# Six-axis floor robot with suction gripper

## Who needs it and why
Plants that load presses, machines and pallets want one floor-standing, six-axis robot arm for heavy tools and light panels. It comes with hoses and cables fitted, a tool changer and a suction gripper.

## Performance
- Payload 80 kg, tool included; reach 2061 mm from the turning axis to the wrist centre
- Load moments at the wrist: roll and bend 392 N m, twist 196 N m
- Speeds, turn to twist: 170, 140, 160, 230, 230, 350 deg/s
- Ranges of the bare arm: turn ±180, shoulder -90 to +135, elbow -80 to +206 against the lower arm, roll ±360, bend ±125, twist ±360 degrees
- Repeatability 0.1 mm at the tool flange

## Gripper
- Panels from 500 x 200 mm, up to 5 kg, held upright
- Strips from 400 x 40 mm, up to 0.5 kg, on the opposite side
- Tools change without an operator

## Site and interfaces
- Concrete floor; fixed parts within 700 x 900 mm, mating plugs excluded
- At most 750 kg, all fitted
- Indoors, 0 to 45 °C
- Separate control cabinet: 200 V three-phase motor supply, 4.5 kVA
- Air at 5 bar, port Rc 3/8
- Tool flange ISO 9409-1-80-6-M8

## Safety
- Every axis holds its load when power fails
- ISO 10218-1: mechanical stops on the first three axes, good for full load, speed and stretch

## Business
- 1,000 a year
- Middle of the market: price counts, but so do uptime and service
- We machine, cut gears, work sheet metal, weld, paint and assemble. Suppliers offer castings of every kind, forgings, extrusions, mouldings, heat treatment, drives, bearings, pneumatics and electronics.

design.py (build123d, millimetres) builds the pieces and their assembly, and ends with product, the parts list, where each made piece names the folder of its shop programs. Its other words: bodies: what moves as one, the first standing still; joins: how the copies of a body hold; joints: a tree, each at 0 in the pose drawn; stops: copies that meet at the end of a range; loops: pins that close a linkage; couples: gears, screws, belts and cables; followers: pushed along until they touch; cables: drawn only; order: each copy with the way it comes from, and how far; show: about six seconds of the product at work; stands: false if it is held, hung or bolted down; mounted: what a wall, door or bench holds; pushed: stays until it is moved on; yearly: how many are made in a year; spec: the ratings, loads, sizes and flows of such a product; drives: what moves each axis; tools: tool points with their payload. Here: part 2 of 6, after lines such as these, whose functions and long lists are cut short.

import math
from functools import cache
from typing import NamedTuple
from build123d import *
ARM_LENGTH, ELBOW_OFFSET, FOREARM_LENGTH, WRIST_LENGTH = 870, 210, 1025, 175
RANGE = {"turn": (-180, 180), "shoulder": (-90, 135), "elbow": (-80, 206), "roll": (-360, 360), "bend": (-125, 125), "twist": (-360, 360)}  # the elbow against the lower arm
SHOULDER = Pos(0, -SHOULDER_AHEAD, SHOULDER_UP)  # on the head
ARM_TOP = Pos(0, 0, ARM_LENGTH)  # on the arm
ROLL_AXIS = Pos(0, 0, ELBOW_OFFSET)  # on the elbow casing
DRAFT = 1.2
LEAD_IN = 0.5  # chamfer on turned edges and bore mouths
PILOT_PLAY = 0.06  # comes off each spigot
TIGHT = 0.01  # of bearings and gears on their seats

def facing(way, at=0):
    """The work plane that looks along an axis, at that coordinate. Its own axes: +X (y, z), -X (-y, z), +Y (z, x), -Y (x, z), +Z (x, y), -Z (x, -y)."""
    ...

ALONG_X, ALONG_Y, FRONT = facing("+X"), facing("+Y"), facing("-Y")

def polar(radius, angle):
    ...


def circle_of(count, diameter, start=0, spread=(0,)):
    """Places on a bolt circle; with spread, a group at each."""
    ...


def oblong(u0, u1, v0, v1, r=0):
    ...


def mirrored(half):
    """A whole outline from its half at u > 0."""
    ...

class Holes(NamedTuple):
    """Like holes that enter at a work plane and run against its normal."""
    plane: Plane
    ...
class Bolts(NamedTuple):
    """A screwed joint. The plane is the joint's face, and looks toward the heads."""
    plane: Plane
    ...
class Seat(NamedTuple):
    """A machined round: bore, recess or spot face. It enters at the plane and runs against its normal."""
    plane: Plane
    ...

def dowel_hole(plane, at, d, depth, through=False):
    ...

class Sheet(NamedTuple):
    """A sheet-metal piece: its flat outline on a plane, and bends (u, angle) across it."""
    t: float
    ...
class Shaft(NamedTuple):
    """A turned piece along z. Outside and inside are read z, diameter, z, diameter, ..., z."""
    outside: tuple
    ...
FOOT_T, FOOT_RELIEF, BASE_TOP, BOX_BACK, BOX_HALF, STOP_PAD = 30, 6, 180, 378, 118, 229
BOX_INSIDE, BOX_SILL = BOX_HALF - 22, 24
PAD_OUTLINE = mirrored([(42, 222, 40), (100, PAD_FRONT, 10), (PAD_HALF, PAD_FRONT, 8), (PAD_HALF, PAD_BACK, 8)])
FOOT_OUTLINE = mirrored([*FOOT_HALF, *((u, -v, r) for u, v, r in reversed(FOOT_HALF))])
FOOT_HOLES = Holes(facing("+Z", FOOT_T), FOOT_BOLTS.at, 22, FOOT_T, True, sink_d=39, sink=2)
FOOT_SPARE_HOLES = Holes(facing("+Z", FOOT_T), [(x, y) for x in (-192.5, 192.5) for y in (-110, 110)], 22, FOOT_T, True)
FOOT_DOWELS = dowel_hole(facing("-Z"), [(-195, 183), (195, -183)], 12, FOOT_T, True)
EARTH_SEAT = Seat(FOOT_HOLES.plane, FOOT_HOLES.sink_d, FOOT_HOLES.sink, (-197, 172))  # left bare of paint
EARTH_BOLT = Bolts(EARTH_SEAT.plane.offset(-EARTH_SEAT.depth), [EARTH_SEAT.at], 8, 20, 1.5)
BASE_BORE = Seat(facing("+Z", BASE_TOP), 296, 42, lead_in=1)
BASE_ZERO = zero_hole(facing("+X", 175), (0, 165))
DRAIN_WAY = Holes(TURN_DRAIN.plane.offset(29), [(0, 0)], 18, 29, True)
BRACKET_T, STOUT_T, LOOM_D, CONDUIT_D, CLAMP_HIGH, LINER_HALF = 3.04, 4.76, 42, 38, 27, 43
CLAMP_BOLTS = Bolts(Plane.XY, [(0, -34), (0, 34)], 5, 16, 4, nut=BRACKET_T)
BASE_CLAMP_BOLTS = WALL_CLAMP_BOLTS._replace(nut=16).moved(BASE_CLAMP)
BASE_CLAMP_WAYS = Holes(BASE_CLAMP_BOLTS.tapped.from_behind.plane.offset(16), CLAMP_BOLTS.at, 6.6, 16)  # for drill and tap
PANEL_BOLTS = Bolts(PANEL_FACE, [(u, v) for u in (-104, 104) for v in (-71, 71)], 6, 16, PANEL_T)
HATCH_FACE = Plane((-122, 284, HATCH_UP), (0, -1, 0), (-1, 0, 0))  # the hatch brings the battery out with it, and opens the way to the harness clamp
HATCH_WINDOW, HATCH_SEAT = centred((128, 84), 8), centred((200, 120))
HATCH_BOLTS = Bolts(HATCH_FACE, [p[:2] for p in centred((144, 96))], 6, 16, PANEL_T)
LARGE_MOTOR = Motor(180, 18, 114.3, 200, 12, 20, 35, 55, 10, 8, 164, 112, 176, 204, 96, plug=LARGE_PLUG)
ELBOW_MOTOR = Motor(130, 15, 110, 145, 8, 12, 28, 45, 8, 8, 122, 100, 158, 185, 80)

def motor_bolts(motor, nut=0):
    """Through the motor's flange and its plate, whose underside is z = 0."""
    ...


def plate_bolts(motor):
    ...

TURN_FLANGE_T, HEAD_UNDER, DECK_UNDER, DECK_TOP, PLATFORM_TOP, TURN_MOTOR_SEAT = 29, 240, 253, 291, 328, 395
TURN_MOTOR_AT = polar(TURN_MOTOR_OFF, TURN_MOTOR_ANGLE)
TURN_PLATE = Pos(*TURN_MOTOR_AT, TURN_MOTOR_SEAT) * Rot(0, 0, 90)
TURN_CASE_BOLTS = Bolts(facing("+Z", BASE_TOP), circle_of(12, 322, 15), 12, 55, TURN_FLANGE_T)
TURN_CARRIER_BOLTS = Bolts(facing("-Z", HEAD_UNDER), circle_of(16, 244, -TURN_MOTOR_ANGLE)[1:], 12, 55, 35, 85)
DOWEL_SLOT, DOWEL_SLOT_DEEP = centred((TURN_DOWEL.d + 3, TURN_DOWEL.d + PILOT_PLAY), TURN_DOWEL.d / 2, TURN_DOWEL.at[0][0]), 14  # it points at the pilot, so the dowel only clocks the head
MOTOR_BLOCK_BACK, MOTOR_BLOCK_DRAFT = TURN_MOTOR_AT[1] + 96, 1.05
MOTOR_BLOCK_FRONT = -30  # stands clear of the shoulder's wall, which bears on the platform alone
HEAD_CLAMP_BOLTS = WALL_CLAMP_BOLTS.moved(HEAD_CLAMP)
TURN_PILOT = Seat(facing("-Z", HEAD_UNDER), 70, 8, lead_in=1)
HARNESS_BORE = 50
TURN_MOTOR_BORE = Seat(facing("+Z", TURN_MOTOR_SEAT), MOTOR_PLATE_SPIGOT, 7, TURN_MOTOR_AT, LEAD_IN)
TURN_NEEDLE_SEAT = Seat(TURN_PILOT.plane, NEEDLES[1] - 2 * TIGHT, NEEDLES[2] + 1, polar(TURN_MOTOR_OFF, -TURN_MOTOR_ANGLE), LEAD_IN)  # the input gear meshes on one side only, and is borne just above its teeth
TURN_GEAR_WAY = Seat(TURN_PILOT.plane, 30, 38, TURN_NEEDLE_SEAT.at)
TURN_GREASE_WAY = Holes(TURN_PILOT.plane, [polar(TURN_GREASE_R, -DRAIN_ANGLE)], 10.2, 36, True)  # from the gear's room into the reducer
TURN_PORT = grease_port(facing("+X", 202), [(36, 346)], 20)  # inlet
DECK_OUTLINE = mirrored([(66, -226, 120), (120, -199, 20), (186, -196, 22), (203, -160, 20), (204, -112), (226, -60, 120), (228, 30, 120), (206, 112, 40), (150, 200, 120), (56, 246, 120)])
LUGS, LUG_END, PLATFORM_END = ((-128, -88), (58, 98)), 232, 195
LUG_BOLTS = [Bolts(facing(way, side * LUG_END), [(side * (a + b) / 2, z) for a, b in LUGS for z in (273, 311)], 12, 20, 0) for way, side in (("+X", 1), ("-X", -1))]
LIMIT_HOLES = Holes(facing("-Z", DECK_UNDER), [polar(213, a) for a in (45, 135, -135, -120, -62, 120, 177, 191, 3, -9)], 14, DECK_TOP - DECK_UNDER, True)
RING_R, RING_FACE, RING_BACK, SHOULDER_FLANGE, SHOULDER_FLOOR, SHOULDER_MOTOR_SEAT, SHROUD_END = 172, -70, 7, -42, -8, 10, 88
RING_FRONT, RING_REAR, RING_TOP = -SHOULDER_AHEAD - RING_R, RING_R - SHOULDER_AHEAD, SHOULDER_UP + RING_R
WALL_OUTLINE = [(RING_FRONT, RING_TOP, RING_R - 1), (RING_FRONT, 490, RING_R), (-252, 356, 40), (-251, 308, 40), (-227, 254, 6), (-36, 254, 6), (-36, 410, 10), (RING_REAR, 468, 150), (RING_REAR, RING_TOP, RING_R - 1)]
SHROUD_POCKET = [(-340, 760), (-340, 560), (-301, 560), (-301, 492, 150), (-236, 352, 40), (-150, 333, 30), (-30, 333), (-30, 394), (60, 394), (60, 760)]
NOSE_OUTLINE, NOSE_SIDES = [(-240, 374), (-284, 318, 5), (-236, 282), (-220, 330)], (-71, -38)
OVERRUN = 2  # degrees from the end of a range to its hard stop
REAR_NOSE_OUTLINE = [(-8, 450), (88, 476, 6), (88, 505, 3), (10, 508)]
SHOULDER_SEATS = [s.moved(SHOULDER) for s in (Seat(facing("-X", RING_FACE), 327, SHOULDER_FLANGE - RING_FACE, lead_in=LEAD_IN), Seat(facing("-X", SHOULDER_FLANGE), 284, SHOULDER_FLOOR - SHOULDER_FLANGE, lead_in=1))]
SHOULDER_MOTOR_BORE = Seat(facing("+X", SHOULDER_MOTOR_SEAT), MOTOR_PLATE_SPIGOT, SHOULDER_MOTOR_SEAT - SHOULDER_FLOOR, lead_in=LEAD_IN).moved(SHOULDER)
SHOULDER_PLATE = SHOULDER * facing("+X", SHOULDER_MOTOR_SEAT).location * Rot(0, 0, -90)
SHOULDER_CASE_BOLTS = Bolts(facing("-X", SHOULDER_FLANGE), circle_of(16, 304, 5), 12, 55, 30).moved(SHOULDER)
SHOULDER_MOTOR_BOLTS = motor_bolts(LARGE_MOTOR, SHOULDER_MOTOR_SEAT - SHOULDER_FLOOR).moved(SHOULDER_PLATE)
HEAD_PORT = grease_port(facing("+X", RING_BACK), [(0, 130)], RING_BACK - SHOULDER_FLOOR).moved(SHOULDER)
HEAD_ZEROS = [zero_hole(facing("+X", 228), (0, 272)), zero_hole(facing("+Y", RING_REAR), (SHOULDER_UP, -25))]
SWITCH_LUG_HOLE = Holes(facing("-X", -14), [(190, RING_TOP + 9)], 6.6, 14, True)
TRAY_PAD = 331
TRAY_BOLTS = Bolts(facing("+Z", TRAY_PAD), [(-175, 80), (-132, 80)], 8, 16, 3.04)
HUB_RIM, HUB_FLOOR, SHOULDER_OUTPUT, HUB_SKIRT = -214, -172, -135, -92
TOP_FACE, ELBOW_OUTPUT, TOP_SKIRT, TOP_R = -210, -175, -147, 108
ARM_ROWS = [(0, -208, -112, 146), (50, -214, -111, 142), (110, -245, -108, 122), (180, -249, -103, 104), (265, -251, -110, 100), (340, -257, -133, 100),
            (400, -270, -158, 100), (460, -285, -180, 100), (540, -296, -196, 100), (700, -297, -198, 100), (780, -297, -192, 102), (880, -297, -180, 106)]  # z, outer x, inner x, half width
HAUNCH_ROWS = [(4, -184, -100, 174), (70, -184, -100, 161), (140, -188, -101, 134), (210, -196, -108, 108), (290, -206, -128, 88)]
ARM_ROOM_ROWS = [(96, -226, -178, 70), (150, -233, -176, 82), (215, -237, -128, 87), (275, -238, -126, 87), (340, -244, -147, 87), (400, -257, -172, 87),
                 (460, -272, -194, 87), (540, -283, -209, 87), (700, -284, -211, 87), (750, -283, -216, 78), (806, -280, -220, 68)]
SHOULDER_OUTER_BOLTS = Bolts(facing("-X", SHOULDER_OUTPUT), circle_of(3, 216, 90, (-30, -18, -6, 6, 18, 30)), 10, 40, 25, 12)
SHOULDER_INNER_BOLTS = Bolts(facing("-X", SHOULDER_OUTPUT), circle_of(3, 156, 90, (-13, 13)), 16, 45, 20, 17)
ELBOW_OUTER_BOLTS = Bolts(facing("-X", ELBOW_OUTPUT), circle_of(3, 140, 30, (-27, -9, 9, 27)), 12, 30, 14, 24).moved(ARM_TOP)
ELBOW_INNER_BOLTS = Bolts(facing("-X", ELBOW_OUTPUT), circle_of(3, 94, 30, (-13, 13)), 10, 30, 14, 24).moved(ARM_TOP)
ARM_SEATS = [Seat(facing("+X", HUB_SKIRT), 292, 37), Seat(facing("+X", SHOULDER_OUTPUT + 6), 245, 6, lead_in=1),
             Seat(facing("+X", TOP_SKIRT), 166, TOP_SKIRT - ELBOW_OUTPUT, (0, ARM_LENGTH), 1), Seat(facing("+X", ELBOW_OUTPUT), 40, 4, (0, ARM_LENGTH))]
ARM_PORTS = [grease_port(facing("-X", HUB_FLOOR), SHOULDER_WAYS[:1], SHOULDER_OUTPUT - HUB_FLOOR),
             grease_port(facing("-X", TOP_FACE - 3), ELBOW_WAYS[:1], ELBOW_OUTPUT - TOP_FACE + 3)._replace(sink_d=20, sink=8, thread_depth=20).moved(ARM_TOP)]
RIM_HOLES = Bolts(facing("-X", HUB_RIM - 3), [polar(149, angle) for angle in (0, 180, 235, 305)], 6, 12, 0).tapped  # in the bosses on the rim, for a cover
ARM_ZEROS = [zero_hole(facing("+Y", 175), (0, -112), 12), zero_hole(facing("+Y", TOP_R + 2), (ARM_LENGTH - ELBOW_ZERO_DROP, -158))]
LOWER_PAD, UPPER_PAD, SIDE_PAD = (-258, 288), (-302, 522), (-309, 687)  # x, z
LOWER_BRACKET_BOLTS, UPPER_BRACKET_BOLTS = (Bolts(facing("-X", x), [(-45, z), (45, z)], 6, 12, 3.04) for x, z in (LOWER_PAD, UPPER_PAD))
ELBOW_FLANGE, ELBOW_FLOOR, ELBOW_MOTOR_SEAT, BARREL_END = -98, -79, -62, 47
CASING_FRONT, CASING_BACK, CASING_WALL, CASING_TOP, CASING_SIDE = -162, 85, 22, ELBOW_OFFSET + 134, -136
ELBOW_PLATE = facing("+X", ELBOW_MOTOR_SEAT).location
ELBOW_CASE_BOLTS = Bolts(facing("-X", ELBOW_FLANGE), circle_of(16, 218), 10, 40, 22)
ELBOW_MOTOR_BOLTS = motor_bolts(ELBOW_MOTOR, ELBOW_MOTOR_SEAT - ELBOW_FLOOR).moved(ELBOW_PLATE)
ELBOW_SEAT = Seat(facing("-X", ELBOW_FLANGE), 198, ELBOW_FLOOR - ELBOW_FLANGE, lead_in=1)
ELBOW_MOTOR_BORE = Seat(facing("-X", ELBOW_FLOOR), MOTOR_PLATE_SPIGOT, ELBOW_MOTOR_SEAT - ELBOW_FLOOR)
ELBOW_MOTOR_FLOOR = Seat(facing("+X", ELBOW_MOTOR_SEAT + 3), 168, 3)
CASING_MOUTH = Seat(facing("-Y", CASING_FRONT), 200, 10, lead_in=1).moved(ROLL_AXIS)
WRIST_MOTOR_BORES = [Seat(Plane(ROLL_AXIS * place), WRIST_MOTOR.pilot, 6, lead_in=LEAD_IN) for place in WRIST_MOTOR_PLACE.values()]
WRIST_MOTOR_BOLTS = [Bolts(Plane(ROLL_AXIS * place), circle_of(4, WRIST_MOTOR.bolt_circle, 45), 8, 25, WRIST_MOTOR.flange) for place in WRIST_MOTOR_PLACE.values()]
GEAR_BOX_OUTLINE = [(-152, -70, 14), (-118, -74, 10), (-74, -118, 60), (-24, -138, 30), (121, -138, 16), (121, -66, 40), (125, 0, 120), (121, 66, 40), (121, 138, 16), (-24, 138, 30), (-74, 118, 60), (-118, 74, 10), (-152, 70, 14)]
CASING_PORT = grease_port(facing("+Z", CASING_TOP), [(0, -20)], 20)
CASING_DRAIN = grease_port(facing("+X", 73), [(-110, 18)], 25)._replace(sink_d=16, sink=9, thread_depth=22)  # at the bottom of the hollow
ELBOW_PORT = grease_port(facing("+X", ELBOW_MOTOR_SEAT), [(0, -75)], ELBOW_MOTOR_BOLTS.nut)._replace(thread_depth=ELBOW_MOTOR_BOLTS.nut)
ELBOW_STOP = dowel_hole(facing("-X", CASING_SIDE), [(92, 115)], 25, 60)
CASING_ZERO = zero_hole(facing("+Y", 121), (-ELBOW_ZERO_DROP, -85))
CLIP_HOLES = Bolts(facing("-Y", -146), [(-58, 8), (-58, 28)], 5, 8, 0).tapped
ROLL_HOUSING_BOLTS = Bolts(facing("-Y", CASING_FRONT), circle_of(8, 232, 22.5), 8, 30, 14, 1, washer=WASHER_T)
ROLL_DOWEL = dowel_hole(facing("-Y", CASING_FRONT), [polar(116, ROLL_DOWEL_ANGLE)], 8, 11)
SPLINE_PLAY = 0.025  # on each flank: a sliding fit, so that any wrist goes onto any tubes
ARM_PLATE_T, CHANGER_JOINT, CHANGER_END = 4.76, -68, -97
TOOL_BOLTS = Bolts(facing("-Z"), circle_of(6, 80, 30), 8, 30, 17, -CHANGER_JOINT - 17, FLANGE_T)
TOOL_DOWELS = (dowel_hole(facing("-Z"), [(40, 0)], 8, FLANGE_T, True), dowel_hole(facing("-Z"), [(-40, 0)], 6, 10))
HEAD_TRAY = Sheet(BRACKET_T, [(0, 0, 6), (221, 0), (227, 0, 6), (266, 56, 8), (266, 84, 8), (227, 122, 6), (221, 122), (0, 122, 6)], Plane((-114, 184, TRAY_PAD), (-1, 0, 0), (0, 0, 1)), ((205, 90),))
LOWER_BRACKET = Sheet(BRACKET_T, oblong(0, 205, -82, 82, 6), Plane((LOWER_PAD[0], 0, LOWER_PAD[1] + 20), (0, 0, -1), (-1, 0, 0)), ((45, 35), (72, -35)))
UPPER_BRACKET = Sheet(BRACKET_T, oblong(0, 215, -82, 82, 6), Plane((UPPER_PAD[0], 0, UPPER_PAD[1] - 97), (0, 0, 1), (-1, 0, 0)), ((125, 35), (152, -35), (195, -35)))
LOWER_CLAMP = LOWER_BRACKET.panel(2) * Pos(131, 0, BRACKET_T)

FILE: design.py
UPPER_CLAMP = UPPER_BRACKET.panel(0) * Pos(30, 0, BRACKET_T)
TRAY_END_BOLTS = Bolts(Plane(HEAD_TRAY.panel(1)).offset(BRACKET_T), [(254, 78), (222, 110)], 4, 6, 0, nut=BRACKET_T)  # for a user's cable clips
HEAD_TRAY = HEAD_TRAY._replace(holes=(TRAY_BOLTS.clear, TRAY_END_BOLTS.tapped))
LOWER_BRACKET = LOWER_BRACKET._replace(holes=(LOWER_BRACKET_BOLTS.clear, CLAMP_BOLTS.moved(LOWER_CLAMP).for_nuts))
UPPER_BRACKET = UPPER_BRACKET._replace(holes=(UPPER_BRACKET_BOLTS.clear, CLAMP_BOLTS.moved(UPPER_CLAMP).for_nuts))
GUARD_LEAN = 30
GUARD_PLANE = Plane((CASING_SIDE, -20, 99), (0, *polar(-1, GUARD_LEAN)), (-1, 0, 0))
GUARD_BOLTS = Bolts(GUARD_PLANE, [(20, 130), (60, 130)], 8, 16, STOUT_T)
ELBOW_GUARD = Sheet(STOUT_T, [(0, 106, 6), (348, 106, 20), (348, 14, 8), (424, 14, 8), (456, 72, 8), (418, 172, 10), (402, 188, 6), (372, 188, 4), (335, 226, 8), (240, 226, 8), (226, 212, 6), (226, 176, 10), (0, 176, 6)],
                    GUARD_PLANE, ((177, 90), (383, 90)))  # it holds the loom clear of the lower arm, up to the elbow's stop
ELBOW_GUARD = ELBOW_GUARD._replace(holes=(GUARD_BOLTS.clear, *(Holes(Plane(ELBOW_GUARD.panel(k)).offset(STOUT_T), at, 6.6, STOUT_T, True) for k, at in ((1, [(276, 209), (306, 209), (202, 134)]), (2, [(408, 155), (408, 115), (408, 34), (442, 74)])))))
HOOD_BOLTS = Bolts(facing("+Z", CASING_TOP), [(-40, -148), (80, -148)], 6, 12, BRACKET_T)
HARNESS_HOOD = Sheet(BRACKET_T, [(0, -103, 4), (190, -103, 6), (190, 63, 6), (0, 63, 4), (0, 17, 4), (104, 17, 1.5), (104, 13, 1.5), (58, 13, 2), (58, -36, 2), (104, -36, 3), (104, -58, 3), (0, -58, 4)],
                     Plane((0, -160, CASING_TOP), (0, 1, 0), (0, 0, 1)), ((32, 90), (87, -90)))
TIE_BOLTS = Bolts(Plane(HARNESS_HOOD.panel(2)).offset(BRACKET_T), [(115, 48), (150, 48)], 6, 16, STOUT_T, nut=BRACKET_T)
HOOD_SPARE_BOLT = Bolts(TIE_BOLTS.plane, [(104, -92)], 6, 8, 0, nut=BRACKET_T)  # for a tie bracket on the other side
HARNESS_HOOD = HARNESS_HOOD._replace(holes=(HOOD_BOLTS.clear, HOOD_SPARE_BOLT.tapped, TIE_BOLTS.for_nuts))
TIE_BRACKET = Sheet(STOUT_T, [(0, 0, 5), (64, 0, 5), (64, -92, 4), (122, -92, 5), (122, -104, 4), (200, -104, 4), (200, -130, 4), (56, -130, 12), (0, -60, 12)],
                    Plane(TIE_BOLTS.plane.from_local_coords((165, 34)), (0, -1, 0), (0, 0, 1)), ((76, -90),), (TIE_BOLTS.clear,))
SADDLE_BOLTS = Bolts(Plane(TIE_BRACKET.panel(1)).offset(STOUT_T), [(174, -120), (190, -120)], 5, 12, 7, nut=STOUT_T)
TIE_BRACKET = TIE_BRACKET._replace(holes=(*TIE_BRACKET.holes, SADDLE_BOLTS.tapped))
VALVE_PLATE_T = 4.76
VALVE_PLATE_BOLTS = Bolts(facing("+Z", CASING_TOP), [(x, y) for x in (52, 88) for y in (-100, -30)], 8, 16, VALVE_PLATE_T)
VALVE_PLATE = Sheet(VALVE_PLATE_T, [(0, -124, 6), (90, -124, 10), (130, -150, 10), (430, -150, 20), (560, -95, 10), (575, 147, 10), (330, 147, 20), (222, -4, 20), (0, -4, 6)], Plane((36, 0, CASING_TOP), (1, 0, 0), (0, 0, 1)), ((179, -90),))
VALVE_PLACE = VALVE_PLATE.panel(1) * Pos(400, -95, VALVE_PLATE_T)
SWITCH_PLACE = VALVE_PLATE.panel(1) * Pos(368, -118) * Rot(180, 0, 0)
VALVE_BOLTS = Bolts(Plane.XY, [(u, v) for u in (-60, 60) for v in (-30, 30)], 4, 12, 7, nut=VALVE_PLATE_T)
SWITCH_BOLTS = Bolts(Plane.XY, [(-8, -26), (8, -26)], 4, 8, 4, nut=VALVE_PLATE_T)
GUIDE_AT, CONDUIT_START, CONDUIT_BALL = (243, -164), (274, -120, 184), (240, -316, 196)
GUIDE_BOLTS = Bolts(facing("+Z", CASING_TOP + VALVE_PLATE_T), [(x, y) for x in (162, 190) for y in (-128, -88)], 6, 25, 8, nut=VALVE_PLATE_T)
VALVE_PLATE = VALVE_PLATE._replace(holes=(GUIDE_BOLTS.for_nuts, VALVE_PLATE_BOLTS.clear, VALVE_BOLTS.moved(VALVE_PLACE).tapped, SWITCH_BOLTS.moved(SWITCH_PLACE).tapped))
CONE_LEAN, CONE_AT = 20, 144
CONDUIT_ARM = Sheet(ARM_PLATE_T, [(-58, -58, 57), (34, -58, 40), (52, -38, 8), (CONE_AT + 42, -38, 36), (CONE_AT + 42, 38, 36), (52, 38, 8), (34, 58, 40), (-58, 58, 57)], facing("+Z", -ARM_PLATE_T), ((72, -CONE_LEAN),))
CONE_PLACE = CONDUIT_ARM.panel(1) * Pos(CONE_AT, 0, ARM_PLATE_T)
CONE_BOLTS = Bolts(facing("-Z"), circle_of(4, 56, 45), 5, 12, ARM_PLATE_T)
CONDUIT_ARM = CONDUIT_ARM._replace(holes=(Holes(facing("-Z", -ARM_PLATE_T), TOOL_BOLTS.at, 9, ARM_PLATE_T, True), Holes(facing("+Z"), [(0, 0)], 50.5, ARM_PLATE_T, True), Holes(facing("+Z"), TOOL_DOWELS[0].at, 8.5, ARM_PLATE_T, True),
                                          Holes(Plane(CONE_PLACE), [(0, 0)], 36, ARM_PLATE_T, True), CONE_BOLTS.moved(CONE_PLACE).clear))

# ---------------------------------------------------------------- gripper
CHANGER_D, CHANGER_FLAT = 116, 52
SENSOR_PLATE_BOLTS = Bolts(facing("-Y", -CHANGER_FLAT), [(x, z) for x in (-16, 12) for z in (-44, -60)], 4, 12, STOUT_T)
SENSOR_BOLTS = Bolts(facing("-Y", -CHANGER_FLAT), [(-180, -27), (-180, -59)], 4, 12, STOUT_T)
SENSOR_PLATE = Sheet(STOUT_T, oblong(-208, 20, -68, -18, 2), facing("-Y", -CHANGER_FLAT), holes=(SENSOR_PLATE_BOLTS.clear, SENSOR_BOLTS.clear))
CHANGER_COVER = oblong(-38, 18, CHANGER_END + 1, CHANGER_JOINT - 1, 1)
CHANGER_COVER_BOLTS = Bolts(facing("-Y", -CHANGER_FLAT - 4.5), [(x, z) for x in (-33, 13) for z in (-74, -91)], 3, 6, 1.5)
PROFILE, SLOT_MOUTH, SLOT_LIP, SLOT_WIDE, SLOT_DEEP = 25, 6, 2, 12, 8
TOP_PLATE_T, FRAME_HALF, REAR_HALF, FRAME_TOP, POST_X, BEAM_Y = 12.7, 302, 260, -237, 60, (37.5, 187.5)
POST_TOP, FRAME_UNDER = CHANGER_END - TOP_PLATE_T, FRAME_TOP - 2 * PROFILE
CAP_T = 3
FRAME_MID, CROSS_LENGTH = sum(BEAM_Y) / 2, BEAM_Y[1] - BEAM_Y[0] - PROFILE
PROFILES = {"beam": (2, 2 * FRAME_HALF), "rear beam": (2, 2 * REAR_HALF), "cross": (2, CROSS_LENGTH), "post": (1, POST_TOP - FRAME_TOP - CAP_T), "rail": (1, CROSS_LENGTH)}  # cells, length
NUT_PITCH, HOLDER_PITCH = 20, 9
PAIR_BOLTS = Bolts(Plane.XY, [(-NUT_PITCH / 2, 0), (NUT_PITCH / 2, 0)], 5, 10, 3.04)  # into one slot nut
HOLDER_BOLTS = Bolts(Plane.XY, [(-HOLDER_PITCH / 2, 0), (HOLDER_PITCH / 2, 0)], 4, 16, 2 * STOUT_T)
TOP_PLATE_BOLTS = Bolts(facing("-Z", CHANGER_END), circle_of(6, 84), 10, 25, TOP_PLATE_T)
RAIL_BOLTS = Bolts(facing("+Z", POST_TOP), [(x, FRAME_MID + y) for x in (-POST_X, POST_X) for y in (-40, -20, 20, 40)], 5, 12, 5, TOP_PLATE_T - 5)
TOP_PLATE = Sheet(TOP_PLATE_T, oblong(-73, 73, -62, 200, 3), facing("+Z", POST_TOP), holes=(TOP_PLATE_BOLTS.clear, RAIL_BOLTS.clear))
CORNER_PAIRS = (Pos(38, 0), Pos(0, 38) * Rot(0, 0, 90))
TEE_PAIRS = (Pos(-24, 0), Pos(24, 0), CORNER_PAIRS[1])
CORNER_PLATE = Sheet(PAIR_BOLTS.grip, [(-12, -12, 2), (58, -12, 2), (58, 12, 2), (12, 12, 4), (12, 58, 2), (-12, 58, 2)], holes=tuple(PAIR_BOLTS.moved(p).clear for p in CORNER_PAIRS))
TEE_PLATE = Sheet(PAIR_BOLTS.grip, mirrored([(46, -12, 2), (46, 12, 2), (12, 12, 4), (12, 58, 2)]), holes=tuple(PAIR_BOLTS.moved(p).clear for p in TEE_PAIRS))
STEM_D = 12
CUP_HOLDER = Sheet(STOUT_T, oblong(-11, 11, -11, 55, 5), holes=(Holes(facing("+Z", STOUT_T), [(0, 0)], STEM_D + 0.4, STOUT_T, True),), windows=tuple(oblong(u - 2.25, u + 2.25, 16, 52, 2.2) for u, _ in HOLDER_BOLTS.at))
HOLDER_CLAMP = Sheet(STOUT_T, oblong(-11, 11, -7, 7, 4), holes=(Holes(facing("+Z", STOUT_T), HOLDER_BOLTS.at, 4.5, STOUT_T, True),))
SMALL_CUPS, LARGE_CUPS, SMALL_CUP_Z, LARGE_CUP_Z = (-168, -56, 56, 168), (-180, 0, 180), -314, (-212, -324)
MASTER_PORTS = [(angle, -50) for angle in (-52, 30, 52, 74, 96)]  # angle, z: three vacuum lines, lock and unlock
TOOL_PORTS = [(angle, -84) for angle in (-52, -14, 6, 26)]  # one for each row of large cups; the last two share the small cups' line
MANIFOLD_ROWS, MANIFOLD_PITCH, MANIFOLD_DROP, MANIFOLD_DEEP = ((-60, 3, 1), (55, 3, 1), (125, 4, 2)), 13, 19, 22  # x, outlets and inlets of each


# ================================================================ features
def corners(points):
    """For each corner (u, v, radius): where its rounding starts, its middle and its end, and the radius, positive for a left turn."""
    found = []
    for k, point in enumerate(points):
        here, before, after = (Vector(*p[:2]) for p in (point, points[k - 1], points[(k + 1) % len(points)]))
        r = point[2] if len(point) > 2 else 0
        a, b = (before - here).normalized(), (after - here).normalized()
        if not r:
            found.append((here, here, here, 0))
            continue
        half = math.acos(a.dot(b)) / 2
        found.append((here + a * (r / math.tan(half)), here + (a + b).normalized() * (r / math.sin(half) - r), here + b * (r / math.tan(half)), math.copysign(r, b.cross(a).Z)))
    return found


def outline(points):
    """The face inside a polygon with rounded corners."""
    edges, rounds = [], corners(points)
    for (start, middle, end, r), following in zip(rounds, rounds[1:] + rounds[:1]):
        if r:
            edges.append(Edge.make_three_point_arc(start, middle, end))
        if (following[0] - end).length > 1e-6:
            edges.append(Edge.make_line(end, following[0]))
    face = Face(Wire(edges))
    return face if face.normal_at().Z > 0 else outline(points[::-1])


def prism(points, z0, z1, plane=Plane.XY, draft=0):
    """An outline extruded from z0 to z1 of the plane; with draft it narrows toward z1."""
    with BuildPart() as part:
        extrude(plane.offset(z0) * outline(points), amount=z1 - z0)
        if draft:
            walls = [face for face in part.faces() if abs(face.normal_at().dot(plane.z_dir)) < 0.5]
            add(part.solid().draft(walls, plane.offset(z0) if z1 > z0 else -plane.offset(z0), draft), mode=Mode.REPLACE)
    return part.solid()


def rounded(solid, radius, plane=Plane.XY, ends=(0, -1)):
    """The solid with the edges of its end faces rounded."""
    faces = solid.faces().sort_by(Axis(plane.origin, plane.z_dir))
    return solid.fillet(radius, [edge for end in ends for edge in faces[end].edges()])


def blend(part, radius, shapes):
    """Adds the shapes to the part, with a fillet where they meet it."""
    add(shapes)
    fillet(part.edges(Select.NEW), radius)


def parted(points, half, plane=FRONT, edge=0, draft=DRAFT):
    """An outline on the parting plane, drawn out to both sides with draft."""
    solid = prism(points, 0, half, plane, draft).fuse(prism(points, 0, -half, plane, draft)).solid()
    return rounded(solid, edge, plane) if edge else solid


def turned(profile, plane=Plane.XY, at=(0, 0)):
    """A closed profile of (diameter, z, corner radius) revolved about the plane's normal."""
    with BuildPart() as part:
        revolve(Plane.XZ * outline([(p[0] / 2, *p[1:]) for p in profile]), Axis.Z)
    return plane.location * Pos(*at) * part.solid()


def drum(profile, plane=Plane.XY, at=(0, 0)):
    """A solid of revolution from its outside alone."""
    return turned([*([(0, profile[0][1])] if profile[0][0] else []), *profile, *([(0, profile[-1][1])] if profile[-1][0] else [])], plane, at)


def rod(d, z0, z1, plane=Plane.XY, at=(0, 0)):
    return plane.location * Pos(*at, min(z0, z1)) * Solid.make_cylinder(d / 2, abs(z1 - z0))


def block(x0, x1, y0, y1, z0, z1, r=0):
    solid = Pos(x0, y0, z0) * Solid.make_box(x1 - x0, y1 - y0, z1 - z0)
    return solid.fillet(r, solid.edges()) if r else solid


def contour(steps, inside=False, lead_in=LEAD_IN):
    """(diameter, z) along a stepped outside or bore, with a chamfer on each edge that stands out."""
    spans, points, way = list(zip(steps[1::2], steps[0::2], steps[2::2])), [], -1 if inside else 1
    for k, (d, z0, z1) in enumerate(spans):
        for z, other, along in ((z0, k - 1, 1), (z1, k + 1, -1)):
            rise = way * (d - spans[other][0]) / 2 if 0 <= other < len(spans) else 9
            cut = lead_in if rise >= 2 * lead_in and d and z1 - z0 > 2 * lead_in else 0
            points += [(d - way * 2 * cut, z), (d, z + along * cut)][::along] if cut else [(d, z)]
    return [p for k, p in enumerate(points) if p not in points[:k]]


def stepped(outside, inside=(), plane=Plane.XY, lead_in=LEAD_IN):
    return turned(contour(outside, False, lead_in) + contour(inside or (outside[0], 0, outside[-1]), True, lead_in)[::-1], plane)


def drilled(*patterns):
    """What drill, tap, reamer and counterbore take out."""
    tools = []
    for h in patterns:
        profile = [(h.sink_d, 0), (h.sink_d, -h.sink)] if h.sink else []
        if h.thread:
            profile += [(h.thread, -h.sink), (h.thread, -h.thread_depth)]
        if h.depth > h.thread_depth:
            profile += [(h.d, -max(h.sink, h.thread_depth)), (h.d, -h.depth)]
        if not h.through:
            profile += [(h.drill, -h.depth), (h.drill, -h.depth - 1), (0, -h.depth - 1 - 0.3 * h.drill)] if h.reamed else [(0, -h.depth - 0.3 * h.d)]
        tool = drum(profile)
        tools += [place * tool for place in h.places()]
    return tools


def bored(*seats):
    return [drum([(s.d + 2 * s.lead_in, 0), (s.d, -s.lead_in), (s.d, -s.depth)] if s.lead_in else [(s.d, 0), (s.d, -s.depth)], s.plane, s.at) for s in seats]


def smooth(rows, count):
    """Rows at even steps, on curves that pass through the given ones and never overshoot them."""
    rates = [[(v - u) / (b[0] - a[0]) for u, v in zip(a, b)] for a, b in zip(rows, rows[1:])]
    slopes = [rates[0], *([2 * p * q / (p + q) if p * q > 0 else 0 for p, q in zip(a, b)] for a, b in zip(rates, rates[1:])), rates[-1]]
    found = []
    for i in range(count):
        s = rows[0][0] + i * (rows[-1][0] - rows[0][0]) / (count - 1)
        k = max(j for j in range(len(rows) - 1) if rows[j][0] <= s)
        h = rows[k + 1][0] - rows[k][0]
        t = (s - rows[k][0]) / h
        found.append([(1 + 2 * t) * (1 - t) ** 2 * a + t * (1 - t) ** 2 * h * p + t * t * (3 - 2 * t) * b + t * t * (t - 1) * h * q for a, b, p, q in zip(rows[k], rows[k + 1], slopes[k], slopes[k + 1])])
    return found


def limb(rows, r, count=12):
    """A smooth upright body through rows (z, x0, x1, half width), with corners of radius r and draft from the parting y = 0."""
    sections = []
    for z, x0, x1, half in smooth(rows, count):
        lean = half * math.tan(math.radians(1.6))
        points = [(x0, 0), (x0 + lean, -half, r), (x1 - lean, -half, r), (x1, 0), (x1 - lean, half, r), (x0 + lean, half, r)]
        sections.append(Pos(0, 0, z) * outline(points).outer_wire())
    return Solid.make_loft(sections)


def flank(module, count, backlash, radius):
    """Half the angle that an involute tooth fills at this radius."""
    base, involute = module * count / 2 * math.cos(math.radians(20)), lambda a: math.tan(a) - a
    return math.degrees((math.pi / 2 - backlash / module) / count + involute(math.radians(20)) - involute(math.acos(min(base / radius, 1))))


def toothed(teeth):
    """The section of a spur gear or spline, with a tooth on +x."""
    m, pitch = teeth.module, teeth.module * teeth.count / 2
    root = pitch - 1.25 * m
    foot = max(root, pitch * math.cos(math.radians(20)))
    spot = lambda k, side, radius: polar(radius, 360 * k / teeth.count + side * flank(m, teeth.count, teeth.backlash, radius))
    edges = []
    for k in range(teeth.count):
        for side in (-1, 1):
            edges.append(Edge.make_three_point_arc(*(spot(k, side, radius) for radius in (foot, pitch, pitch + m))))
            if foot > root:
                edges.append(Edge.make_line(spot(k, side, root), spot(k, side, foot)))
        edges += [Edge.make_line(spot(k, -1, pitch + m), spot(k, 1, pitch + m)), Edge.make_line(spot(k, 1, root), spot(k + 1, -1, root))]
    return Face(Wire(edges))


def spline_socket(teeth):
    """The corners of the broach for a spline's hub."""
    m, pitch = teeth.module, teeth.module * teeth.count / 2
    radii = [pitch + high * m for high in (-0.8, -0.45, -0.15, 0.15, 0.5, 0.85, 1.2)]
    return [polar(radius, 360 * k / teeth.count + side * flank(m, teeth.count, teeth.backlash - 2 * SPLINE_PLAY, radius)) for k in range(teeth.count) for side in (-1, 1) for radius in radii[::-side]]


def key_shape(way, high):
    return prism(oblong(-way.width / 2, way.width / 2, way.z0, way.z1, way.width / 2), way.shaft / 2 - way.depth, way.shaft / 2 - way.depth + high, ALONG_X)


def shaft_part(shaft):
    """Turned, with its teeth, keyways and holes."""
    with BuildPart() as part:
        add(stepped(shaft.outside, shaft.inside))
        for teeth in shaft.teeth:
            with BuildSketch(Plane.XY.offset(teeth.z0)):
                Circle(teeth.tip / 2 + 1)
                add(toothed(teeth), mode=Mode.SUBTRACT)
            extrude(amount=teeth.z1 - teeth.z0, mode=Mode.SUBTRACT)
        for way in shaft.keyways:
            add(key_shape(way, 2 * way.depth), mode=Mode.SUBTRACT)
        if shaft.holes:
            add(drilled(*shaft.holes), mode=Mode.SUBTRACT)
    return part.part


def sheet_part(sheet):
    """Cut flat, and bent."""
    flat = outline(sheet.outline)
    for window in sheet.windows:
        flat = flat - outline(window)
    strip = lambda u0, u1: (flat & outline(oblong(u0, u1, -2000, 2000))).faces()
    with BuildPart() as part:
        start = -2000
        for k, (u, angle) in enumerate(sheet.bends):
            hinge = sheet.hinge(k)
            add([sheet.panel(k) * Solid.extrude(face, (0, 0, sheet.t)) for face in strip(start, hinge.X)])
            start = hinge.X + sheet.allowance(angle)
            for zone in strip(hinge.X, start):
                span = zone.bounding_box()
                edge = facing("+X", hinge.X) * outline(oblong(span.min.Y, span.max.Y, 0, sheet.t))
                add(sheet.panel(k) * Solid.revolve(edge, abs(angle), Axis(hinge, (0, -angle, 0))))
        add([sheet.panel(len(sheet.bends)) * Solid.extrude(face, (0, 0, sheet.t)) for face in strip(start, 2000)])
        if sheet.holes:
            add(drilled(*sheet.holes), mode=Mode.SUBTRACT)
    return part.part


# ================================================================ castings: the body as it is moulded, its cores, and the machined piece
STOCK = 3  # on machined faces


@cache
def base_body():
    """Parted under the foot."""
    with BuildPart() as part:
        add(rounded(prism(FOOT_OUTLINE, FOOT_RELIEF, FOOT_T, draft=2), 3, ends=(-1,)))
        pad = prism([(126, 226, 6), (183, 226, 11), (226, 187, 11), (226, 120, 11), (205, 88, 6), (160, 88, 6), (126, 140, 6)], FOOT_RELIEF, -STOCK, draft=2)
        add([pad, pad.mirror(Plane.YZ), pad.mirror(Plane.XZ), pad.rotate(Axis.Z, 180)])
        add(drum([(380, FOOT_T - 2), (380, FOOT_T), (358, FOOT_T, 8), (348, BASE_TOP + STOCK)]))
        rib = rounded(prism(oblong(150, 204, -13, 13, 7), FOOT_T - 2, BASE_TOP - 2, draft=DRAFT), 3, ends=(-1,))
        blend(part, 4, [rib.rotate(Axis.Z, angle) for angle in (225, 315)])
        blend(part, 6, rounded(prism(oblong(-BOX_HALF, BOX_HALF, 110, BOX_BACK + 5.5, 10), FOOT_RELIEF, BASE_TOP - 4, draft=DRAFT), 4, ends=(-1,)))  # connector box
        add([rib.rotate(Axis.Z, angle) for angle in (45, 135)])
        add(prism(PAD_OUTLINE, FOOT_RELIEF, STOP_PAD + STOCK, draft=DRAFT))
    return part.part


@cache
def base_core():
    with BuildPart() as part:
        add(drum([(316, -40), (328, FOOT_RELIEF), (322, 126, 10), (290, 142), (290, BASE_TOP + STOCK), (280, BASE_TOP + 30)]))
        add(prism(oblong(-BOX_INSIDE, BOX_INSIDE, BOX_SILL, 162, 12), 100, BOX_BACK + 50, facing("-Y").rotated((0, 0, 180))))
        add(prism(HATCH_WINDOW, -40, 26, HATCH_FACE))
    return part.part


# The buffers take a slow overrun of axis 1. At full speed and load, 2.9 kJ, the dog bends the soft lever round the pin with up to 100 kN, over 25 degrees
STOP_PIVOT_Y, STOP_SWING, DOG_R, DOG_D, STOP_PIN_D, PIVOT_D = 330, 21, 207, 25, 36, 40
LEVER_T, LEVER_WIDTH, LEVER_TIP, LEVER_EYE, LEVER_KNEE = 19.05, 54, 36, 68, 68  # it lies on the buffer at its knee
LEVER_LENGTH = 168  # lying on either buffer it still crosses the dog's path, so that the dog comes back against its flank
STOP_BUFFER_D, ELBOW_BUFFER_D, BUFFER_HIGH = 52, 45, 19  # on the stop pins of axes 1 and 3
STOP_PIN_AT = Vector((LEVER_WIDTH + STOP_BUFFER_D) / 2 + TIGHT, -LEVER_KNEE).rotate(Axis.Z, STOP_SWING)
STOP_PIN_SEATS = [Seat(facing("+Z", STOP_PAD), STOP_PIN_D, 55, (side * STOP_PIN_AT.X, STOP_PIVOT_Y + STOP_PIN_AT.Y), LEAD_IN) for side in (-1, 1)]
PIVOT_SEAT = Seat(facing("+Z", STOP_PAD), PIVOT_D, 30, (0, STOP_PIVOT_Y), LEAD_IN)
STOP_BOLT = Bolts(PIVOT_SEAT.plane.offset(-PIVOT_SEAT.depth), [PIVOT_SEAT.at], 16, 80, PIVOT_SEAT.depth + 25, nut=38)
STOP_PIN = Shaft((0, STOP_PIN_D + 4 * TIGHT, STOP_PIN_SEATS[0].depth + BUFFER_HIGH))
STOP_DOG, ELBOW_STOP_PIN = (Shaft((0, DOG_D + 4 * TIGHT, length)) for length in (60, 100))  # tough, so that they bend before they break
STOP_LEVER = Sheet(LEVER_T, mirrored([(LEVER_TIP / 2, -LEVER_LENGTH, 4), (LEVER_WIDTH / 2, -LEVER_KNEE - 10, 40), (LEVER_WIDTH / 2, -30, 8), (LEVER_EYE / 2, -12, 12), (LEVER_EYE / 2, LEVER_EYE / 2, LEVER_EYE / 2 - 1)]),
                   holes=(Holes(facing("+Z", LEVER_T), [(0, 0)], PIVOT_D + 0.3, LEVER_T, True),))
STOP_COLLAR = Shaft((0, PIVOT_D - PILOT_PLAY, PIVOT_SEAT.depth + 20, 52, STOP_BOLT.grip), (0, 17, STOP_BOLT.grip))
DOG_HOLE = dowel_hole(facing("-Z", DECK_UNDER - 2), [(0, DOG_R)], DOG_D, 32)

def make_base():
    with BuildPart() as part:
        add(base_body())
        add(base_core(), mode=Mode.SUBTRACT)
        add([block(-240, 240, -240, 240, -10, 0), rod(356, BASE_TOP, BASE_TOP + 10), prism(PAD_OUTLINE, STOP_PAD, STOP_PAD + 10), block(-130, 130, BOX_BACK, BOX_BACK + 10, 0, 200), prism(HATCH_SEAT, 0, 10, HATCH_FACE)], mode=Mode.SUBTRACT)
        add(bored(BASE_BORE, EARTH_SEAT, PIVOT_SEAT, *STOP_PIN_SEATS), mode=Mode.SUBTRACT)
        add(drilled(FOOT_HOLES, FOOT_SPARE_HOLES, FOOT_DOWELS, EARTH_BOLT.tapped, TURN_CASE_BOLTS.tapped, PANEL_BOLTS.tapped, HATCH_BOLTS.tapped, STOP_BOLT.tapped,
                    BASE_CLAMP_WAYS, BASE_CLAMP_BOLTS.tapped, DRAIN_WAY, BASE_ZERO), mode=Mode.SUBTRACT)
    return part.part


@cache
def head_body():
    """Parted at x = 0 and drawn along the shoulder axis."""
    with BuildPart() as part:
        add(parted(oblong(-260, 270, DECK_UNDER, DECK_TOP), 240, ALONG_X, draft=1.05))
        add(prism(DECK_OUTLINE, 200, 400), mode=Mode.INTERSECT)
        add([parted(oblong(a, b, DECK_UNDER + 1, PLATFORM_TOP + 1, 7), LUG_END + STOCK, ALONG_X, draft=1.05) for a, b in LUGS])
        add(parted(oblong(LUGS[0][1] - 12, LUGS[1][0] + 12, DECK_UNDER + 10, PLATFORM_TOP, 8), PLATFORM_END, ALONG_X, 4, 1.05))
        blend(part, 6, rod(310, HEAD_UNDER - 6, DECK_UNDER + 8) & parted(oblong(-160, 160, HEAD_UNDER - 5.5, DECK_TOP), 160, ALONG_X))
        add(rounded(prism(WALL_OUTLINE, 0, RING_FACE, ALONG_X, DRAFT), 3, ALONG_X, (0,)))
        with BuildPart():  # the back of the ring, and the shroud under the motor
            add(prism(WALL_OUTLINE, 0, SHROUD_END, ALONG_X, DRAFT))
            add(prism(SHROUD_POCKET, SHROUD_END + 1, RING_BACK, ALONG_X, DRAFT), mode=Mode.SUBTRACT)
            add(prism([(RING_BACK, 535), (SHROUD_END + 4, 432), (SHROUD_END + 4, 600), (RING_BACK, 600)], 200, 350, FRONT), mode=Mode.SUBTRACT)
        blend(part, 3, SHOULDER * drum([(238, 0), (234, SHOULDER_MOTOR_SEAT + STOCK)], ALONG_X))
        add(prism(NOSE_OUTLINE, NOSE_SIDES[1], NOSE_SIDES[0], ALONG_X, DRAFT))
        add(prism(REAR_NOSE_OUTLINE, 0, RING_FACE + 4, ALONG_X, DRAFT))
        blend(part, 2.5, rounded(prism(oblong(-208, -150, RING_TOP - 36, RING_TOP + 20, 8), 0, -14, ALONG_X, 2), 3, ALONG_X, (0,)))  # lug for a limit switch
        blend(part, 6, prism([(-175, DECK_TOP - 8), (-118, DECK_TOP - 8), (-118, 362, 6), (-140, 362, 6)], 0, -96, ALONG_X, 2))
        gusset = [facing("+X", x) * outline([(LUGS[0][0] + 8, DECK_TOP - 8), (LUGS[0][0] + 8, z), (y, DECK_TOP - 8)]) for x, y, z in ((-90, -184, PLATFORM_TOP - 2), (-170, -134, DECK_TOP + 1))]
        loft(gusset)  # from the wall to the front lug
        add(prism(oblong(MOTOR_BLOCK_FRONT, MOTOR_BLOCK_BACK, DECK_UNDER + 14, TURN_MOTOR_SEAT + 5.5, 8), 0, 202, ALONG_X, MOTOR_BLOCK_DRAFT))
        add(prism(oblong(LUGS[1][0] + 5, LUGS[1][1] - 4, 310, TRAY_PAD + 5.5, 5), 0, -PLATFORM_END + 3, ALONG_X, 1.05))
        add(SHOULDER * drum([(323, RING_FACE - 1), (321, SHOULDER_FLANGE - STOCK), (280, SHOULDER_FLANGE - STOCK), (277, SHOULDER_FLOOR - STOCK), (90, SHOULDER_FLOOR - STOCK), (88, 0), (90, 20)], ALONG_X), mode=Mode.SUBTRACT)
    return part.part


@cache
def head_cores():
    """The harness way on axis 1, the room for its input gear, and the hollow under platform and ring"""
    x, y = TURN_MOTOR_AT
    floor, roof, round_harness = DECK_UNDER + 22, PLATFORM_TOP - 22, rod(HARNESS_BORE + 30, 200, 400)
    with BuildPart() as gear_room:
        add(block(x - 86, x + 74, y - 88, y + 76, floor, TURN_MOTOR_SEAT - 34, 10) & rod(392, 200, 400))
        add(round_harness, mode=Mode.SUBTRACT)
        add(drum([(0, 196), (24, 206), (24, 290), (88, 310), (88, 430), (0, 445)], at=TURN_MOTOR_AT))
    with BuildPart() as hollow:
        add(rounded(prism([(-176, -110, 8), (-52, -110, 8), (-52, -180, 8), (70, -180, 8), (70, -110, 8), (176, -110, 8), (176, -36, 8), (4, -36, 8), (4, 82, 8), (-176, 82, 8)], floor, roof), 4))
        add(prism([(-180, 290), (-232, 312, 10), (-236, 370), (-280, 450), (-56, 450), (-56, 290)], -52, -12, ALONG_X) - SHOULDER * rod(360, -60, 0, ALONG_X))
        add(prism([(-170, 292), (-232, 312, 10), (-230, 332, 4), (-170, 318)], -20, 66, ALONG_X))
        add(parted(oblong(-84, -44, DECK_TOP + 1, roof + 12, 5), LUG_END + 20, ALONG_X, draft=1.05))
        add(round_harness, mode=Mode.SUBTRACT)
    return [drum([(0, 196), (HARNESS_BORE, 206), (HARNESS_BORE, 404), (0, 414)]), gear_room.part, hollow.part]


def make_turning_head():
    with BuildPart() as part:
        add(head_body())
        add(head_cores(), mode=Mode.SUBTRACT)
        y = TURN_MOTOR_AT[1]
        add([rod(320, HEAD_UNDER - 10, HEAD_UNDER), SHOULDER * rod(240, SHOULDER_MOTOR_SEAT, SHOULDER_MOTOR_SEAT + 6, ALONG_X), block(16, 210, y - 114, y + 100, TURN_MOTOR_SEAT, TURN_MOTOR_SEAT + 10),
             prism(oblong(-250, -105, 55, 105, 25), TRAY_PAD, TRAY_PAD + 10), block(LUG_END, 250, -140, 110, 240, 340), block(-250, -LUG_END, -140, 110, 240, 340)], mode=Mode.SUBTRACT)
        add(bored(*SHOULDER_SEATS, SHOULDER_MOTOR_BORE, TURN_PILOT, TURN_MOTOR_BORE, TURN_NEEDLE_SEAT, TURN_GEAR_WAY), mode=Mode.SUBTRACT)
        add(prism(DOWEL_SLOT, 0, -DOWEL_SLOT_DEEP, TURN_PILOT.plane), mode=Mode.SUBTRACT)
        add(drilled(*HEAD_HOLES, *HEAD_ZEROS, SWITCH_LUG_HOLE, HEAD_CLAMP_BOLTS.tapped), mode=Mode.SUBTRACT)
    return part.part


HEAD_HOLES = [TURN_CARRIER_BOLTS.tapped, TURN_GREASE_WAY, DOG_HOLE, LIMIT_HOLES, motor_bolts(LARGE_MOTOR).moved(TURN_PLATE).tapped, plate_bolts(LARGE_MOTOR).moved(TURN_PLATE).tapped, SHOULDER_CASE_BOLTS.tapped,
              SHOULDER_MOTOR_BOLTS.tapped, plate_bolts(LARGE_MOTOR).moved(SHOULDER_PLATE).tapped, HEAD_PORT, TURN_PORT, TRAY_BOLTS.tapped, *(bolts.tapped for bolts in LUG_BOLTS)]


@cache
def arm_top_hub():
    with BuildPart() as part:
        add(ARM_TOP * drum([(2 * TOP_R - 14, TOP_FACE - 4), (2 * TOP_R, TOP_FACE + 4, 8), (2 * TOP_R, -172), (2 * TOP_R + 8, -168), (2 * TOP_R + 8, TOP_SKIRT + 6)], ALONG_X))
        add(parted(oblong(TOP_FACE - 2, TOP_SKIRT + 5, ARM_LENGTH - 130, ARM_LENGTH + 130), 130), mode=Mode.INTERSECT)
    return part.part


def shoulder_lug():
    """It meets the noses on the head just past each end of the range. Its front lands flat on the nose, and its underside is cut back to pass the ring's wall."""
    at_stop = (SHOULDER * Rot(RANGE["shoulder"][1] + OVERRUN, 0, 0)).inverse()
    root, tip = ((at_stop * Pos(0, y, z)).position for y, z, *_ in NOSE_OUTLINE[:2])
    front = [(root.Y + (tip.Y - root.Y) * (z - root.Z) / (tip.Z - root.Z), z, 3) for z in (242, 213)]
    lug = rounded(prism([*front, (0, 195), (24, 196, 3), (24, 242, 3), (0, 243)], -125, -45, ALONG_X), 2.5, ALONG_X, (-1,))
    return lug & parted(oblong(-130, -45.5, 180, 260), 60)


def elbow_lug():
    """With the forearm down, the buffer on the elbow casing lands in the middle of its upper face, which points at the elbow's axis."""
    (ahead, above), = ELBOW_STOP.at
    at_stop = ARM_TOP * Rot(OVERRUN - RANGE["elbow"][0] + math.degrees(math.atan2(ahead, above)), 0, 0)
    (_, root_y, root_z), (_, tip_y, tip_z) = ((at_stop * Pos(0, -ELBOW_BUFFER_D / 2, math.hypot(ahead, above) + out)).position for out in (-50, 20))
    lug = prism([(0, 738), (0, root_z + 2), (root_y, root_z), (tip_y, tip_z, 3), (tip_y, 741, 3)], -240, -150, ALONG_X)
    return lug & prism([(-155, 0), (-230, 0), (-228, -98), (-190, tip_y - 1), (-158, tip_y - 1, 4)], 730, 810)


@cache
def arm_body():
    """Parted at y = 0."""
    with BuildPart() as part:
        add(limb(ARM_ROWS, 20, 23))
        add(parted([(-320, 758), (-226, 834, 40), (-204, 890), (-320, 890)], 130, draft=-2), mode=Mode.SUBTRACT)  # the slope up to the elbow
        fillet(part.edges(Select.NEW).filter_by(lambda edge: edge.center().Z < ARM_LENGTH + 5), 6)
        add(limb(HAUNCH_ROWS, 14, 8))
        fillet(part.edges(Select.NEW).filter_by(lambda edge: edge.center().Z > 5), 6)
        add(drum([(302, HUB_RIM - 1, 3), (312, -180, 30), (340, -150, 30), (340, HUB_SKIRT + 1, 6)], ALONG_X) & parted(oblong(HUB_RIM - 0.5, HUB_SKIRT - 0.5, -180, 180), 180, draft=1.05))
        add(arm_top_hub())
        add([parted(oblong(HUB_RIM - 3, -180, z - 9, z + 9, 8), half, edge=3) for z, half in ((0, 160), (-122, 100))])  # bosses on the rim
        add([shoulder_lug(), elbow_lug()])
        add(prism(oblong(-206, -157, 706, 746, 6), 0, 30, FRONT, DRAFT))  # meets the buffer with the forearm over the top
        add(rounded(prism(oblong(-171, -151, ARM_LENGTH - 26, ARM_LENGTH + 26, 5), 0, TOP_R + 8, FRONT, DRAFT), 1.5, FRONT, (-1,)))  # pad on the front of the elbow hub
        add([parted(oblong(x - STOCK - 1, x + 20, z - 14, z + 14, 4), 62) for x, z in (LOWER_PAD, UPPER_PAD)])
        x, z = SIDE_PAD
        add(prism(oblong(x, x + 29, z - 19, z + 19, 5), 0, -84, FRONT, DRAFT))
    return part.part


@cache
def arm_cores():
    """One runs from the shoulder's recess through the arm to the scoop under the elbow; two form the reducers' seats."""
    with BuildPart() as room:
        add(limb(ARM_ROOM_ROWS, 14, 28))  # keeps clear of the hub's floor, where the reducer's screws seat
        add(drum([(276, -285), (276, HUB_RIM), (270, HUB_FLOOR, 6)], ALONG_X) & parted(oblong(-280, 0, -200, 200), 200))
        with BuildPart():
            add(parted([(-340, 782), (-208, 782, 14), (-208, 872), (-340, 872)], 80, edge=10))
            add(arm_top_hub(), mode=Mode.SUBTRACT)
    ends = parted(oblong(-400, -52, -200, 1100), 200)
    return [room.part, drum([(238, SHOULDER_OUTPUT + STOCK), (240, SHOULDER_OUTPUT + 9), (286, SHOULDER_OUTPUT + 9), (286, -40)], ALONG_X) & ends,
            ARM_TOP * drum([(158, ELBOW_OUTPUT + STOCK), (160, -40)], ALONG_X) & ends]


ARM_HOLES = [SHOULDER_OUTER_BOLTS.clear, SHOULDER_INNER_BOLTS.clear, ELBOW_OUTER_BOLTS.clear, ELBOW_INNER_BOLTS.clear, *ARM_PORTS, RIM_HOLES, LOWER_BRACKET_BOLTS.tapped, UPPER_BRACKET_BOLTS.tapped]


def make_lower_arm():
    with BuildPart() as part:
        add(arm_body())
        add(arm_cores(), mode=Mode.SUBTRACT)
        add([ARM_TOP * rod(240, TOP_SKIRT, TOP_SKIRT + 10, ALONG_X), *(block(x - 10, x, -70, 70, z - 20, z + 20) for x, z in (LOWER_PAD, UPPER_PAD))], mode=Mode.SUBTRACT)
        add(bored(*ARM_SEATS), mode=Mode.SUBTRACT)
        add(drilled(*ARM_HOLES, *ARM_ZEROS), mode=Mode.SUBTRACT)
    return part.part


@cache
def casing_body():
    """Parted at y = 0."""
    up = ELBOW_OFFSET
    with BuildPart() as part:
        add(prism([(-76, -44, 10), (46, -44, 10), (108, 110, 10), (108, 170), (-76, 170)], 0, 160, FRONT, DRAFT))
        add(prism([(-116, -50), (-160, 100), (-160, 180), (-200, 180), (-200, -50)], -100, 130, ALONG_X), mode=Mode.SUBTRACT)
        blend(part, 2.5, ROLL_AXIS * drum([(256, CASING_FRONT - STOCK), (263, 0)], ALONG_Y))
        add(ROLL_AXIS * prism(GEAR_BOX_OUTLINE, 0, -CASING_BACK - STOCK, FRONT, DRAFT))
        add(drum([(244, ELBOW_FLANGE - 6), (244, -70, 6), (198, -62, 8), (196, BARREL_END + 2, 6)], ALONG_X) & parted(oblong(ELBOW_FLANGE - 5, BARREL_END + 1, -130, 130), 130))
        blend(part, 4, prism(oblong(-68, 106, up + 60, CASING_TOP + 5, 7), 0, 161, FRONT, DRAFT))  # pad for the hood and the valve plate
        blend(part, 6, prism(oblong(CASING_SIDE - 5, -100, up - 54, up + 24, 8), 0, 159, FRONT, DRAFT))  # pad for the guard
        add(prism(oblong(CASING_SIDE - 4.5, -66, 78, 170, 6), 0, 134, FRONT, DRAFT))  # carries the elbow's stop pin
        blend(part, 3, prism(oblong(-69, -47, -4, 40, 8), 0, 149, FRONT, DRAFT))
        add(parted(oblong(-74, -58, -158, -90, 6), 26, edge=3))  # lug for a limit switch
    return part.part


@cache
def casing_cores():
    """The gear room with a window for each pinion, and the hollow under it; the elbow motor's pocket with the reducer's seat."""
    with BuildPart() as room:
        add(ROLL_AXIS * drum([(186, CASING_FRONT - 40), (194, CASING_FRONT - STOCK), (194, -134), (232, -118, 10), (232, CASING_BACK - CASING_WALL, 2)], ALONG_Y))
        add([drum([(70, -CASING_WALL - 5), (70, STOCK), (66, 36)], seat.plane) for seat in WRIST_MOTOR_BORES])
        with BuildPart():  # the hollow between the gear room and the elbow's barrel
            add(prism([(-60, -20, 8), (40, -20, 8), (92, 112, 8), (92, 170), (-60, 170)], 20, 150, FRONT))
            add(prism([(-101, -50), (-133, 62, 20), (-128, 180), (-200, 180), (-200, -50)], -100, 130, ALONG_X), mode=Mode.SUBTRACT)
            add([rod(202, -70, 100, ALONG_X), block(-70, 100, -150, 0, -30, 12), block(49, 100, -150, 0, -30, 32)], mode=Mode.SUBTRACT)  # the last leaves a boss for the drain
        add(drum([(54, 0), (54, -ELBOW_STOP.depth - 20, 8)], ELBOW_STOP.plane, ELBOW_STOP.at[0]), mode=Mode.SUBTRACT)  # keeps a wall round the stop pin
    return [room.part, parted(oblong(-136, 126, -120, 120), 120) & drum([(192, -140), (192, ELBOW_FLOOR - STOCK), (90, ELBOW_FLOOR - STOCK), (90, ELBOW_MOTOR_SEAT + STOCK), (172, ELBOW_MOTOR_SEAT + STOCK), (174, 130)], ALONG_X)]


CASING_HOLES = [ELBOW_CASE_BOLTS.tapped, ELBOW_MOTOR_BOLTS.tapped.from_behind, plate_bolts(ELBOW_MOTOR)._replace(nut=ELBOW_MOTOR_BOLTS.nut).moved(ELBOW_PLATE).tapped.from_behind,
                ROLL_HOUSING_BOLTS.moved(ROLL_AXIS).tapped, ROLL_DOWEL.moved(ROLL_AXIS),
                *(bolts.tapped for bolts in WRIST_MOTOR_BOLTS), GUARD_BOLTS.tapped, HOOD_BOLTS.tapped, VALVE_PLATE_BOLTS.tapped, CASING_PORT, CASING_DRAIN, ELBOW_PORT.from_behind, CLIP_HOLES, ELBOW_STOP]


def make_elbow_casing():
    with BuildPart() as part:
        add(casing_body())
        add(casing_cores(), mode=Mode.SUBTRACT)
        add([block(-150, 150, CASING_FRONT - 10, CASING_FRONT, 60, 360), ROLL_AXIS * prism(GEAR_BOX_OUTLINE, -CASING_BACK, -CASING_BACK - 10, FRONT), rod(248, CASING_SIDE - 10, ELBOW_FLANGE, ALONG_X),
             block(-80, 125, -170, 1, CASING_TOP, CASING_TOP + 10), block(CASING_SIDE - 10, CASING_SIDE, -170, -60, 70, 250), block(-72, -44, -156, -146, -8, 42)], mode=Mode.SUBTRACT)
        add(bored(ELBOW_SEAT, ELBOW_MOTOR_BORE, ELBOW_MOTOR_FLOOR, CASING_MOUTH, *WRIST_MOTOR_BORES), mode=Mode.SUBTRACT)
        add(drilled(*CASING_HOLES, CASING_ZERO), mode=Mode.SUBTRACT)
    return part.part
